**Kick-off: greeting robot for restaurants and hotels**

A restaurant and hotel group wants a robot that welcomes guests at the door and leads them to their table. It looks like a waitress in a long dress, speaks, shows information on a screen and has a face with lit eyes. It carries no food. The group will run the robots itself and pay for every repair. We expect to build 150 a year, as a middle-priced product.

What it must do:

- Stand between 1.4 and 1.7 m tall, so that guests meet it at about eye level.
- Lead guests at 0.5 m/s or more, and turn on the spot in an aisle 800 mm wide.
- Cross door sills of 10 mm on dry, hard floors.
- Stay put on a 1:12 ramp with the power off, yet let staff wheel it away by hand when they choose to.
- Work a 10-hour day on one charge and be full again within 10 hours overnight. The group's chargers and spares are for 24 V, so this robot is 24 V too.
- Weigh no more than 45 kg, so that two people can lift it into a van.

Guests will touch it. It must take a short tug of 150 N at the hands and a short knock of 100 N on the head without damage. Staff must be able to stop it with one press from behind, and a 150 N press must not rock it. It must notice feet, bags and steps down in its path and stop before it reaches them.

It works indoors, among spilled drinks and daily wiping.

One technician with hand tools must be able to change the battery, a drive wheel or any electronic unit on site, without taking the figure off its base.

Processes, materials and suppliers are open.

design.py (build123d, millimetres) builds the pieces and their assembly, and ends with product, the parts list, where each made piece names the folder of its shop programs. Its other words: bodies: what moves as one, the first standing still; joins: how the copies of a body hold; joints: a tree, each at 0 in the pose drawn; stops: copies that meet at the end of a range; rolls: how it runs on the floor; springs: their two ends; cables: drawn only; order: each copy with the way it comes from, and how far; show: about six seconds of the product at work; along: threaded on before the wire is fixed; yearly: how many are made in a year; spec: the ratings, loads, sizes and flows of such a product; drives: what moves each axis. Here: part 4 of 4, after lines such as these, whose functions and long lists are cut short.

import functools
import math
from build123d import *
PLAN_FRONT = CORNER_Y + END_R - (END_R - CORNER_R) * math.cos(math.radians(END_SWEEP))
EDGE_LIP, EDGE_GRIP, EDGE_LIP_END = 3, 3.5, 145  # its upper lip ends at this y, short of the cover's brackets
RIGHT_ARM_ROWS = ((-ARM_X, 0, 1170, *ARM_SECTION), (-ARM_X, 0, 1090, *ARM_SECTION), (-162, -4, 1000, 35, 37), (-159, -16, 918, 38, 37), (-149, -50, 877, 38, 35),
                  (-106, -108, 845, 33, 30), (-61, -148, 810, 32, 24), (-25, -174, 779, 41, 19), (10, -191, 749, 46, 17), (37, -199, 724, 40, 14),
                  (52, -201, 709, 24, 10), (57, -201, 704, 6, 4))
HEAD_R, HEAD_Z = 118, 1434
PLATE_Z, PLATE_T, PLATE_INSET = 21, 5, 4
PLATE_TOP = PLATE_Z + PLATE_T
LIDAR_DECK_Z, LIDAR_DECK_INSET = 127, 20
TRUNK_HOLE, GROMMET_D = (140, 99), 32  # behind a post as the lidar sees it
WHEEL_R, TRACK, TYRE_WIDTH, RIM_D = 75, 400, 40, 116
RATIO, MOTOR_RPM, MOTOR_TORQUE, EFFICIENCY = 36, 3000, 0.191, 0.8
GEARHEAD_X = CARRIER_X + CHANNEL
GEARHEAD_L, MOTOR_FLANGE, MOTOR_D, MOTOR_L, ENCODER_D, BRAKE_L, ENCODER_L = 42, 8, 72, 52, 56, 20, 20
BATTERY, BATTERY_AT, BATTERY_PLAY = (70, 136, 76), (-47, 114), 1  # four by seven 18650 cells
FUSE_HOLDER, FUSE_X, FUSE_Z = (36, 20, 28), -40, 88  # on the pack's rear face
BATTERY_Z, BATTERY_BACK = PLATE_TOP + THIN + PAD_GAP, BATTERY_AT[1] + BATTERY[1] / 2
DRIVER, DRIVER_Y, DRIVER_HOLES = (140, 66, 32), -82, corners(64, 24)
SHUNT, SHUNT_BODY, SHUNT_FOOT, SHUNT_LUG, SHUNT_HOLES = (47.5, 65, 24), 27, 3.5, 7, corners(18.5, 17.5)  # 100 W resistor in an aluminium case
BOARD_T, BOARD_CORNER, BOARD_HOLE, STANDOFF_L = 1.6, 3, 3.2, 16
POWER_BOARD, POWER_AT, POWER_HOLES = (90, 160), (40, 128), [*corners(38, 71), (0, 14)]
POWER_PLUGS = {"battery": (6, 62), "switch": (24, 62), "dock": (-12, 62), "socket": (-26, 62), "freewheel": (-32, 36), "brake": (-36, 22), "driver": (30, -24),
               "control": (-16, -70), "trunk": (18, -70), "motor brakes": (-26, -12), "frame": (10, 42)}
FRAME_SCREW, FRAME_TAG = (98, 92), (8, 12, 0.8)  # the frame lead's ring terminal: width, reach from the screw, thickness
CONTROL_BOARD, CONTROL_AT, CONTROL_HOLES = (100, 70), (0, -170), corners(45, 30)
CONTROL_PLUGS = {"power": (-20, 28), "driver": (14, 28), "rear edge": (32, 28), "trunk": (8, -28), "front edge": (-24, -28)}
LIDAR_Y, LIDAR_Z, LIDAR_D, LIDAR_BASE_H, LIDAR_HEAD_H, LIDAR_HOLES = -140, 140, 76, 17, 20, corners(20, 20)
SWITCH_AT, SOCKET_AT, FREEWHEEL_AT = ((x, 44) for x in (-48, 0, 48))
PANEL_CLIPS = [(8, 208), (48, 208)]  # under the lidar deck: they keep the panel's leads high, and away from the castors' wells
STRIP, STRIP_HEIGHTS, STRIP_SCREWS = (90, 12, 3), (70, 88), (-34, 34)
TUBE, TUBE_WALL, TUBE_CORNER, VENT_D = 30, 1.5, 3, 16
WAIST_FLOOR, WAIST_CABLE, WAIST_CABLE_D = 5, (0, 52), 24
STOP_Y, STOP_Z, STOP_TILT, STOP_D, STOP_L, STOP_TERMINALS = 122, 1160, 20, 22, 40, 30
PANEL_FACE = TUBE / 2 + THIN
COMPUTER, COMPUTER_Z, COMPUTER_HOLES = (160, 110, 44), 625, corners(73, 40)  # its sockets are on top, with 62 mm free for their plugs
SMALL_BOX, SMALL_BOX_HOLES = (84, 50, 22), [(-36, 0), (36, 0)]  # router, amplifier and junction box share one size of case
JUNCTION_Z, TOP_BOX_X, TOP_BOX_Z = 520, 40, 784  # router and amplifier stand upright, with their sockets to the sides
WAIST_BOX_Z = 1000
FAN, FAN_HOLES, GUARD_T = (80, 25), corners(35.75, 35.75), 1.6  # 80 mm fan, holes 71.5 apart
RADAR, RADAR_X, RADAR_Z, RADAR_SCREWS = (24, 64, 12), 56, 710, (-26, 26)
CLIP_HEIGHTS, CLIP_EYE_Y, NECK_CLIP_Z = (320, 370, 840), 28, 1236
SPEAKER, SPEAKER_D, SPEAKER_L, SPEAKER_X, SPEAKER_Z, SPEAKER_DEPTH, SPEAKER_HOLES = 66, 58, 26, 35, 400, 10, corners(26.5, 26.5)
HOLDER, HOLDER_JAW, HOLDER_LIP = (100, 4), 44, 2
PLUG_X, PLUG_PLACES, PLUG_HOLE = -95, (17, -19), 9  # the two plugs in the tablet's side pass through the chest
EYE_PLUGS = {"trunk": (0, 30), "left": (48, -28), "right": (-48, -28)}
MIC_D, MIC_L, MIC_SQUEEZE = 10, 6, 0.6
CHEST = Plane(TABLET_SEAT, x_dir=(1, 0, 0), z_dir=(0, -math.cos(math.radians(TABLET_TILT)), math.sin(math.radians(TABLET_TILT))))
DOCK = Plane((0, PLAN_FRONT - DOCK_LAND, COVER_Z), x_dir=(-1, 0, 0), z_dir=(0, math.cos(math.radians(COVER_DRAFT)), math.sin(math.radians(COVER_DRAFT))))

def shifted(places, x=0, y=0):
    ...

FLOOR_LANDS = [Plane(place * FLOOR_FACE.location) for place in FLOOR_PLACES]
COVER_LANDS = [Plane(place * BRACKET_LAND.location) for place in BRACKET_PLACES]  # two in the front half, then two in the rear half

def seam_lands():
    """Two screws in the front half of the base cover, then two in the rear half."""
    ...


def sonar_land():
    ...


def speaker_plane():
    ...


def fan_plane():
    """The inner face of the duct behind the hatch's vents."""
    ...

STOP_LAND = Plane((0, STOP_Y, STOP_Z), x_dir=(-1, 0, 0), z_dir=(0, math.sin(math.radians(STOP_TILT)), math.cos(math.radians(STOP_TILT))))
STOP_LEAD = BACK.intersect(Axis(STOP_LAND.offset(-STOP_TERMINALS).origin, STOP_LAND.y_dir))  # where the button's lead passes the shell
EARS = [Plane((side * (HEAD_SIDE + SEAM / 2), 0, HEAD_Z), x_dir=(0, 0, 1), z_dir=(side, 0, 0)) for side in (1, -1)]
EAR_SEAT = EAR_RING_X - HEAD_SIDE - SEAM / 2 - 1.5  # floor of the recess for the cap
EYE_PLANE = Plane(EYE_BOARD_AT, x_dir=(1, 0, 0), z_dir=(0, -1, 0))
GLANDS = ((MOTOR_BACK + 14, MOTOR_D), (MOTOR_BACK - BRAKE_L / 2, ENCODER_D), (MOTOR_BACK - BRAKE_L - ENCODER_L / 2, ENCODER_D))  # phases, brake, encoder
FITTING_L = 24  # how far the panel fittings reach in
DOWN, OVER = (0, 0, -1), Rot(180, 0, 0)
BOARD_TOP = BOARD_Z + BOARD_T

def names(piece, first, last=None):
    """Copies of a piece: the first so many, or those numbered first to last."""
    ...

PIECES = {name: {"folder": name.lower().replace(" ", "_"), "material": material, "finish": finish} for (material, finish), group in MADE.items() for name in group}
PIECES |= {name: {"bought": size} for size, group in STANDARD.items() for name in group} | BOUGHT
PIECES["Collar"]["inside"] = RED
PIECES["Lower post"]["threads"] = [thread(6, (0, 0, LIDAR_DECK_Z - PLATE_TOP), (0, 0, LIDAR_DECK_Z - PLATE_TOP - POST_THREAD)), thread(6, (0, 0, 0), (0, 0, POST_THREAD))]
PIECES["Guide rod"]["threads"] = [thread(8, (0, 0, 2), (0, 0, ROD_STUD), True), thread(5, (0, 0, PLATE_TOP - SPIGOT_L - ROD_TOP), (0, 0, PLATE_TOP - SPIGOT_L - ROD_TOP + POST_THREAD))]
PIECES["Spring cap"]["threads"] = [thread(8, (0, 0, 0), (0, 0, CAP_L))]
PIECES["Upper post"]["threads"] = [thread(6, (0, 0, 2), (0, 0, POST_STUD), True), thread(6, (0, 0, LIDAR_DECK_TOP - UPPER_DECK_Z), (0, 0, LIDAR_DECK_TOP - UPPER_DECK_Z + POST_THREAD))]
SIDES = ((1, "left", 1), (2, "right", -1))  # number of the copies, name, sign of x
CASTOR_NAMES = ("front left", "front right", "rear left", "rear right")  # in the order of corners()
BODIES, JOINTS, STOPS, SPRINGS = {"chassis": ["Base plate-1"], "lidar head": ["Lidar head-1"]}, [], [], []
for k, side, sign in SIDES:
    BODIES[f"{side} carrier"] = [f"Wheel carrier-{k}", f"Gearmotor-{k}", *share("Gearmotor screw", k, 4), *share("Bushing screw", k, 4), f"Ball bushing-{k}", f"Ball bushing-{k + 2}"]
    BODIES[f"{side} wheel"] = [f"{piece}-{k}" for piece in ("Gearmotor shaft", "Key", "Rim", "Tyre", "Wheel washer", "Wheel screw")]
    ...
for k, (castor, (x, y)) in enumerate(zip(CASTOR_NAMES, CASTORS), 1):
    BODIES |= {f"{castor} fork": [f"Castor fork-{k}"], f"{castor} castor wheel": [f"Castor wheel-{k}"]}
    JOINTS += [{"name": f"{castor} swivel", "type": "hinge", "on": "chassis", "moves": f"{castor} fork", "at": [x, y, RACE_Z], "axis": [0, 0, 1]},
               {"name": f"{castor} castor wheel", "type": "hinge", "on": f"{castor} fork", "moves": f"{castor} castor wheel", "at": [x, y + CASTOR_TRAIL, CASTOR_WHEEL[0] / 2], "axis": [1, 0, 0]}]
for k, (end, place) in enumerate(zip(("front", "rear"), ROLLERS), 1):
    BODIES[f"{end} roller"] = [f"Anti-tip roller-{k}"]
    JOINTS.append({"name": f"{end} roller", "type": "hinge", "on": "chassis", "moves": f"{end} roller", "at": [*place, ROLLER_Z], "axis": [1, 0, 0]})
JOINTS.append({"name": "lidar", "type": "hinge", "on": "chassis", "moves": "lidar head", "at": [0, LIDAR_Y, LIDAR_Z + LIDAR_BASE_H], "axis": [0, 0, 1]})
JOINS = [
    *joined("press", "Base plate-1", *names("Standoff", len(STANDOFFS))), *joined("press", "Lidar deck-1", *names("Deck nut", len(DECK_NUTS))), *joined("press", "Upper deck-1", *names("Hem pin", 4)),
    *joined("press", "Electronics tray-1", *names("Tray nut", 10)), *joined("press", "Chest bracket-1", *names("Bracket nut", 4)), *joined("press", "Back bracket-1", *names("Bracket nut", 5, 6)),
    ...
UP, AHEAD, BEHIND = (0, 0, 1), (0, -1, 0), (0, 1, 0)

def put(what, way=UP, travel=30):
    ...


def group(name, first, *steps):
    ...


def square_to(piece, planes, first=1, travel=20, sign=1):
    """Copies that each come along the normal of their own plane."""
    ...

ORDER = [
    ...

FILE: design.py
    group("rear cover", "Rear cover-1", put(names("Cover lug", 3, 4), DOWN, 130),
          put(["Power switch-1", "Freewheel switch-1", "Charge socket-1", *names("Contact strip", 2)], DOCK.z_dir),
          put(names("Contact screw", 4), DOCK.z_dir), put(names("Contact nut", 4), -DOCK.z_dir), put(names("Switch nut", 2), -DOCK.z_dir), put("Panel nut-1", -DOCK.z_dir)),
    put("@front cover", AHEAD, 300), put("@rear cover", BEHIND, 280), *square_to("Seam screw", seam_lands()[2:], 3), *square_to("Cover screw", COVER_LANDS),
]


def cable(d, finish, *way, ends_on="chassis"):
    """A cable along straight runs between points, with each corner rounded to four diameters where the runs allow."""
    way = [Vector(p) for p in way]
    runs = [b - a for a, b in zip(way, way[1:])]
    through = [(way[0], runs[0])]
    for k, (a, b) in enumerate(zip(runs, runs[1:])):
        room = min(a.length * (0.95 if k == 0 else 0.49), b.length * (0.95 if k == len(runs) - 2 else 0.49))
        back = min(max(4 * d * math.tan(math.radians(a.get_angle(b)) / 2), 2 * d), room)
        through += [(way[k + 1] - a.normalized() * back, a), (way[k + 1] + b.normalized() * back, b)]
    through.append((way[-1], runs[-1]))
    return {"d": d, "finish": finish, "through": [[ends_on if k == len(through) - 1 else "chassis", [round(v, 1) for v in point], [round(v, 3) for v in heading.normalized()]]
                                                  for k, (point, heading) in enumerate(through)]}


def plug(place, height, pole):
    """From a socket on a level board straight up to a height; a single core starts at its pole, along x."""
    x, y = place
    return [(x + pole, y, BOARD_TOP), (x + pole, y, height)]


def power(name, height, pole=0):
    return plug(*shifted([POWER_PLUGS[name]], *POWER_AT), height, pole)


def control(name, height):
    return plug(*shifted([CONTROL_PLUGS[name]], *CONTROL_AT), height, 0)


def behind_panel(at, reach, pole=0, start=FITTING_L):
    """From a terminal of the rear panel straight inward."""
    return [DOCK.from_local_coords((at[0] - pole, at[1], -depth)) for depth in (start, start + reach)]


def panel_lead(d, finish, terminal, clip, x, socket, pole=0):
    """From a terminal of the rear panel up through a clip under the lidar deck, at x in its eye, and down to the power board."""
    (middle, y), z = PANEL_CLIPS[clip], LIDAR_DECK_Z - CLIP_EYE_Y + TUBE / 2
    return cable(d, finish, *terminal, (middle + x, y + 18, z), (middle + x, y - 18, z), *power(socket, 70, pole)[::-1])


def eye_plug(name, reach=30):
    return [EYE_PLANE.from_local_coords((*EYE_PLUGS[name], -depth)) for depth in (BOARD_T, reach)]


def up_the_mast(x):
    """Across the lidar's slot in the shadow of a post, and through the mast's lower clips; x is the cable's place in the bundle."""
    return [(*in_the_trunk(x), 236 + 1.2 * x), (x, CLIP_EYE_Y, 272 + 1.2 * x), (x, CLIP_EYE_Y, 395)]


def in_the_trunk(x):
    return TRUNK_HOLE[0] + 0.5 * x, TRUNK_HOLE[1] + 0.9 * x


LEAD, PLUS, SIGNAL, USB = "black rubber", "red plastic", "grey plastic", "blue plastic"
BATTERY_SIDE, DRIVER_TOP, SHUNT_END, SHUNT_TOP = BATTERY_AT[0] + BATTERY[0] / 2, PLATE_TOP + DRIVER[2], SHUNT[1] / 2 + SHUNT_LUG - 2, PLATE_TOP + SHUNT[2] / 2 + 2
EDGE_Y, EDGE_Z = PLAN_FRONT - PLATE_INSET - EDGE_GRIP, PLATE_TOP + EDGE_LIP / 2
BOX_Y, BOX_BACK, BOX_HALF = PANEL_FACE + SMALL_BOX[2] / 2, PANEL_FACE + SMALL_BOX[2], SMALL_BOX[0] / 2 - 12
JUNCTION_FOOT, COMPUTER_TOP, TOP_BOX_SIDE = JUNCTION_Z - SMALL_BOX[1] / 2, COMPUTER_Z + COMPUTER[1] / 2, TOP_BOX_X + SMALL_BOX[1] / 2
LOW_ROW, HIGH_ROW = JUNCTION_Z - 14, JUNCTION_Z + 14  # sockets in the junction box's lid and sides, in view from the hatch
MOTOR_GLAND, BRAKE_GLAND, ENCODER_GLAND = (GEARHEAD_X + z for z, _ in GLANDS)
FUSE_IN, FUSE_OUT, FUSE_LEAD_Y, POLE = FUSE_X - FUSE_HOLDER[0] / 2, FUSE_X + FUSE_HOLDER[0] / 2, BATTERY_BACK + 14, 3.6
PACK_PLUG_X, FRAME_LEAD = POWER_AT[0] + POWER_PLUGS["battery"][0], Vector(*FRAME_SCREW, PLATE_TOP) + (0, FRAME_TAG[1] + 4, 2.5)
WAIST_BOX_FOOT, WAIST_BOX_SIDE = WAIST_BOX_Z - BOX_HALF, SMALL_BOX[1] / 2

# Supply rails
#   24 V, 15 A: the main fuse sits on the pack, 25 mm of lead from its plus, ahead of the pack's one plug on J1 of the power board; then out by J8
#     through the rocker switch, and back. A 2.5 mm2 lead from J11 ties the base plate to minus, so that a short to the frame blows the fuse.
#   24 V for the drives, 7.6 A rated and 15 A peak: relays K2 and K1 in series, J2, motor driver. Both coils hang on the stop button's first contact,
#     and each on a transistor of its own, so releasing the button restarts nothing. K1 closes first and fills the driver's capacitors through
#     15 ohm (2 A); K2 closes once they are full. The control board reads that voltage, and won't start if a contact has stuck.
#   24 V for the converters and the stop loop, 5 A: from the rocker switch by F1.
#   24 V for the motors' brakes, 0.25 A: from the stop button's first contact by J10 to the driver's brake outputs. Without current they hold
#     58 N at the tyres, where a 1:12 ramp asks 33 N. When K1 drops, its back contact also puts the brake resistor straight across the driver's supply.
#     The freewheel key locks K2 out and asks the control board to lift the brakes; stop button, edges and floor sensors still stop the robot.
#   12 V, 3 A: converter U1, power trunk; computer, amplifier, fan and eye board.
#   5 V, 3 A: converter U2; control board, and by the trunk the tablet and the sensors. Lidar and router are fed by the computer's USB ports.
#   29.4 V, 2 A for charging: socket or dock strips, a diode each, F2, J1. The control board reads both, and a live socket holds both relays off.
# Drivers and inputs
#   Each gearmotor: three phases, a brake lead and an encoder and Hall cable to its channel of the driver, which the control board commands by RS-485.
#   Safety edges, front and rear: a lead each to the control board. Their 15 mm take the stop from 0.15 m/s, the speed for docking
#     and wherever lidar, ultrasonic or floor sensors have found something near.
#   Four floor sensors (an alarm line each, and RS-485), ultrasonic sensor, presence sensor, the stop button's second contact, eye brightness:
#     data trunk to the control board.
#   Lidar, tablet and the two microphones: computer. Speakers: amplifier.
# Cables are drawn without their plugs; to be plugged from outside, those of fan and ultrasonic sensor are 300 mm longer, and those of the rear cover 100 mm
CABLES = [
    cable(3, PLUS, (FUSE_IN - 14, BATTERY_BACK, FUSE_Z), (FUSE_IN - 14, FUSE_LEAD_Y, FUSE_Z), (FUSE_IN, FUSE_LEAD_Y, FUSE_Z)),
    cable(3, PLUS, (FUSE_OUT, FUSE_LEAD_Y, FUSE_Z), (PACK_PLUG_X + POLE, FUSE_LEAD_Y, FUSE_Z), *power("battery", 60, POLE)[::-1]),
    cable(3, LEAD, (BATTERY_SIDE, 154, 100), (PACK_PLUG_X - POLE, 154, 100), *power("battery", 100, -POLE)[::-1]),
    cable(3.6, "green plastic", *power("frame", 72), FRAME_LEAD + (-6, 26, 42), FRAME_LEAD + (0, 18, 0), FRAME_LEAD),
    *(panel_lead(3, PLUS, behind_panel(SWITCH_AT, 13, pole), 1, 6 + pole, "switch", pole) for pole in (-2.5, 2.5)),
    panel_lead(3, LEAD, behind_panel(SOCKET_AT, 13), 0, 6, "socket"),
    panel_lead(3, SIGNAL, behind_panel(FREEWHEEL_AT, 13), 0, -4, "freewheel"),
    *(panel_lead(2, finish, behind_panel((STRIP_SCREWS[0], height), 10, start=9), 1, pole - 8, "dock", pole) for finish, height, pole in zip((LEAD, PLUS), STRIP_HEIGHTS, (2, -2))),
    *(cable(2, finish, (pole / 2, y, SHUNT_TOP), (pole / 2, y, height), *power("brake", height, pole)[::-1]) for finish, y, height, pole in ((PLUS, SHUNT_END, 62, -2), (LEAD, -SHUNT_END, 68, 2))),
    cable(6, LEAD, *power("driver", 116), (20, 45, 116), (20, -75, 116), (20, -75, DRIVER_TOP)),
    cable(3, "yellow plastic", *power("motor brakes", 80), (4, 30, 80), (4, -75, 80), (4, -75, DRIVER_TOP)),
    cable(5, SIGNAL, *power("control", 104), (-20, -20, 104), *control("power", 104)[::-1]),
    cable(4, SIGNAL, *control("driver", 76), (14, -108, 76), (14, -108, DRIVER_TOP)),
    cable(2.5, SIGNAL, (-24, -EDGE_Y, EDGE_Z), (-24, -250, EDGE_Z), (-24, -250, 62), *control("front edge", 62)[::-1]),
    cable(2.5, SIGNAL, (34, EDGE_Y, EDGE_Z), (27, -44, EDGE_Z), (27, -44, 70), *control("rear edge", 70)[::-1]),

    *(lead for _, side, sign in SIDES for lead in (
        cable(5, LEAD, (sign * 53, -108, DRIVER_TOP), (sign * 53, -108, 97), (sign * MOTOR_GLAND, -80, 97), (sign * MOTOR_GLAND, -58, WHEEL_R),
              (sign * MOTOR_GLAND, -MOTOR_D / 2 - 4, WHEEL_R), ends_on=f"{side} carrier"),
        *(cable(d, finish, (sign * x, -92, DRIVER_TOP), (sign * x, -92, 96), (sign * gland, -52, WHEEL_R), (sign * gland, -ENCODER_D / 2 - 4, WHEEL_R), ends_on=f"{side} carrier")
          for d, finish, x, gland in ((3, "yellow plastic", 48, BRAKE_GLAND), (4, SIGNAL, 36, ENCODER_GLAND))))),
    cable(9, LEAD, *power("trunk", 78), (*in_the_trunk(-6), 78), *up_the_mast(-6), (-14, 80, 450), (-14, 80, LOW_ROW), (-14, BOX_BACK, LOW_ROW)),
    cable(6, SIGNAL, *control("trunk", 92), (12, -120, 92), (12, 34, 92), (52, 48, 92), (90, 106, 92), (*in_the_trunk(2.5), 96), *up_the_mast(2.5), (14, 70, 450), (14, 70, LOW_ROW), (14, BOX_BACK, LOW_ROW)),
    cable(4, USB, (8.5, LIDAR_Y + LIDAR_D / 2 - 1, LIDAR_Z + 8), (8.5, -60, LIDAR_Z + 8), (80, 112, 140), (*in_the_trunk(8.5), 140), *up_the_mast(8.5),
          (34, 72, 450), (34, 72, 722), (34, 44, 722), (34, 44, COMPUTER_TOP)),
    cable(5, LEAD, (18, BOX_BACK, HIGH_ROW), (18, 80, HIGH_ROW), (18, 80, 722), (18, 44, 722), (18, 44, COMPUTER_TOP)),
    cable(3, PLUS, (-BOX_HALF, BOX_Y, HIGH_ROW), (-106, BOX_Y, HIGH_ROW), (-106, BOX_Y, 778), (-TOP_BOX_SIDE, BOX_Y, 778)),
    *(cable(d, finish, (x, 44, COMPUTER_TOP), (x, 44, 722), (out, 36, 745), (out, BOX_Y, z), (math.copysign(TOP_BOX_SIDE, x), BOX_Y, z))
      for d, finish, x, out, z in ((5, USB, 58, 108, 798), (3, LEAD, 46, 96, 772), (3, SIGNAL, -56, -96, 764))),  # network and power to the router, sound to the amplifier
    *(cable(1.8, finish, (x + k, BOX_BACK, 775), (x + k, 66, 775), (x + k, 66, 560), (x + k, 100, 450),
            *(speaker_plane().from_local_coords((sign * SPEAKER_X, k, SPEAKER_L + reach)) for reach in (40, 0))) for sign, x in ((1, -44), (-1, -56)) for finish, k in ((PLUS, 2), (LEAD, -2))),
    cable(3, LEAD, (-BOX_HALF, BOX_Y, JUNCTION_Z), (-72, BOX_Y, JUNCTION_Z), *(fan_plane().from_local_coords((x, -30, FAN[1] / 2)) for x in (-72, -FAN[0] / 2))),
    cable(3, SIGNAL, (BOX_HALF, BOX_Y, HIGH_ROW), (106, BOX_Y, HIGH_ROW), (106, 9, 580), (106, 9, RADAR_Z), (RADAR_X + RADAR[0] / 2, 9, RADAR_Z)),
    cable(3, SIGNAL, *(sonar_land().offset(-depth).origin for depth in (FITTING_L, 70)), (112, BOX_Y, 450), (112, BOX_Y, JUNCTION_Z), (BOX_HALF, BOX_Y, JUNCTION_Z)),
    *(cable(3, SIGNAL, *(FLOOR_LANDS[k - 1].offset(-depth).origin for depth in (FITTING_L, 70)), (sign * 70, BOX_Y, 440), (sign * 70, BOX_Y, LOW_ROW), (sign * BOX_HALF, BOX_Y, LOW_ROW))
      for k, _, sign in SIDES),
    *(cable(3, SIGNAL, *(FLOOR_LANDS[k + 1].offset(-depth).origin for depth in (FITTING_L, 70)), (sign * 24, BOX_Y, 430), (sign * 24, BOX_Y, JUNCTION_FOOT)) for k, _, sign in SIDES),
    cable(8, LEAD, (-14, BOX_BACK, HIGH_ROW), (-14, 76, HIGH_ROW), (-14, 76, 695), (-5, BOX_Y, 745), (-5, BOX_Y, 857), (-5, WAIST_CABLE[1], 892), (-5, WAIST_CABLE[1], 920),
          (-8, BOX_Y, 955), (-8, BOX_Y, WAIST_BOX_FOOT)),
    cable(5, SIGNAL, (5, BOX_Y, COMPUTER_TOP), (5, BOX_Y, 857), (5, WAIST_CABLE[1], 892), (5, WAIST_CABLE[1], 920), (8, BOX_Y, 955), (8, BOX_Y, WAIST_BOX_FOOT)),
    cable(4, "yellow plastic", (WAIST_BOX_SIDE, 26, 1010), (46, 26, 1010), (46, 28, 1100), (30, 30, 1150), STOP_LEAD + STOP_LAND.y_dir * 40, STOP_LAND.from_local_coords((0, 9.5, -STOP_TERMINALS))),
    *(cable(3, LEAD, (-WAIST_BOX_SIDE, 26, z), (x, 26, z), (x, -20, z + 70), CHEST.from_local_coords((PLUG_X, s, -70)), CHEST.from_local_coords((PLUG_X, s, HOLDER[1] + 0.4)))
      for s, z, x in zip(PLUG_PLACES, (1018, 1000), (-56, -66))),
    cable(5, LEAD, (-10, TUBE / 2 + SMALL_BOX[2], 1005), (-10, 58, 1005), (-42, 54, 1060), (-42, 28, 1150), (7, 22, 1208), (7, 22, 1275), (7, 17.5, 1305), (7, 17.5, 1420), *eye_plug("trunk", 50)[::-1]),
    *(cable(1, finish, *(p + (pole, 0, 0) for p in eye_plug(side)), (sign * 70, 0, HEAD_Z - sign * pole), EARS[k - 1].from_local_coords((-sign * pole, 0, EAR_SEAT - MIC_L)))
      for k, side, sign in SIDES for finish, pole in ((PLUS, 1), (LEAD, -1))),
]

WHEEL_TORQUE = round(MOTOR_TORQUE * RATIO * EFFICIENCY, 1)
SWIVELS = [f"{castor} swivel" for castor in CASTOR_NAMES]
product = {
    "name": "Greeting waitress robot",
    "yearly": 150,
    "pieces": PIECES,
    "bodies": BODIES,
    "joins": JOINS,
    "joints": JOINTS,
    "stops": STOPS,
    "springs": SPRINGS,
    "drives": [*({"joint": f"{side} wheel", "by": [f"Gearmotor-{k}", f"Gearmotor shaft-{k}"], "rated": WHEEL_TORQUE, "peak": 2 * WHEEL_TORQUE, "speed": MOTOR_RPM * 6 / RATIO, "brake": True}
                 for k, side, _ in SIDES),
               # The lidar's motor turns only its own head; its torque is an estimate.
               {"joint": "lidar", "by": ["Lidar base-1", "Lidar head-1"], "rated": 0.01, "peak": 0.02, "speed": 3600, "brake": False}],
    "rolls": {"along": list(AHEAD), "wheels": [*([f"{side} wheel", f"Tyre-{k}"] for k, side, _ in SIDES),
                                               *([f"{castor} castor wheel", f"Castor wheel-{k}"] for k, castor in enumerate(CASTOR_NAMES, 1))]},
    "cables": CABLES,
    "order": ORDER,  # the chassis is built on a stand that is open underneath
    "show": [{"light": True, "move": {"lidar": 720}, "seconds": 1, "steady": True},
             {"move": {"roll": 700, "lidar": 2160}, "seconds": 2.2},
             {"move": {"roll": 640, "lidar": 2520, **dict.fromkeys(SWIVELS, 180)}, "seconds": 0.8},
             {"move": {"roll": 0, "lidar": 3960}, "seconds": 2}],
    "spec": {"size": [540, 570, 1550], "grams": 38000, "volts": 24, "run_hours": 10,
             "loads": [{"on": "Right arm-1", "newtons": 150, "way": list(AHEAD), "at": list(RIGHT_ARM_ROWS[8][:3])},  # a tug at its hands; a steady pull tips it over its roller at about 110 N
                       {"on": "Head ring-1", "newtons": 100, "way": list(BEHIND), "at": [0, 0, HEAD_Z]},  # a knock on the head
                       {"on": "Stop button-1", "newtons": 150, "way": [round(-v, 3) for v in STOP_LAND.z_dir], "at": [round(v) for v in STOP_LAND.offset(26).origin]},
                       *({"joint": f"{side} wheel", "newton_metres": 2 * WHEEL_TORQUE} for _, side, _ in SIDES)]},
}
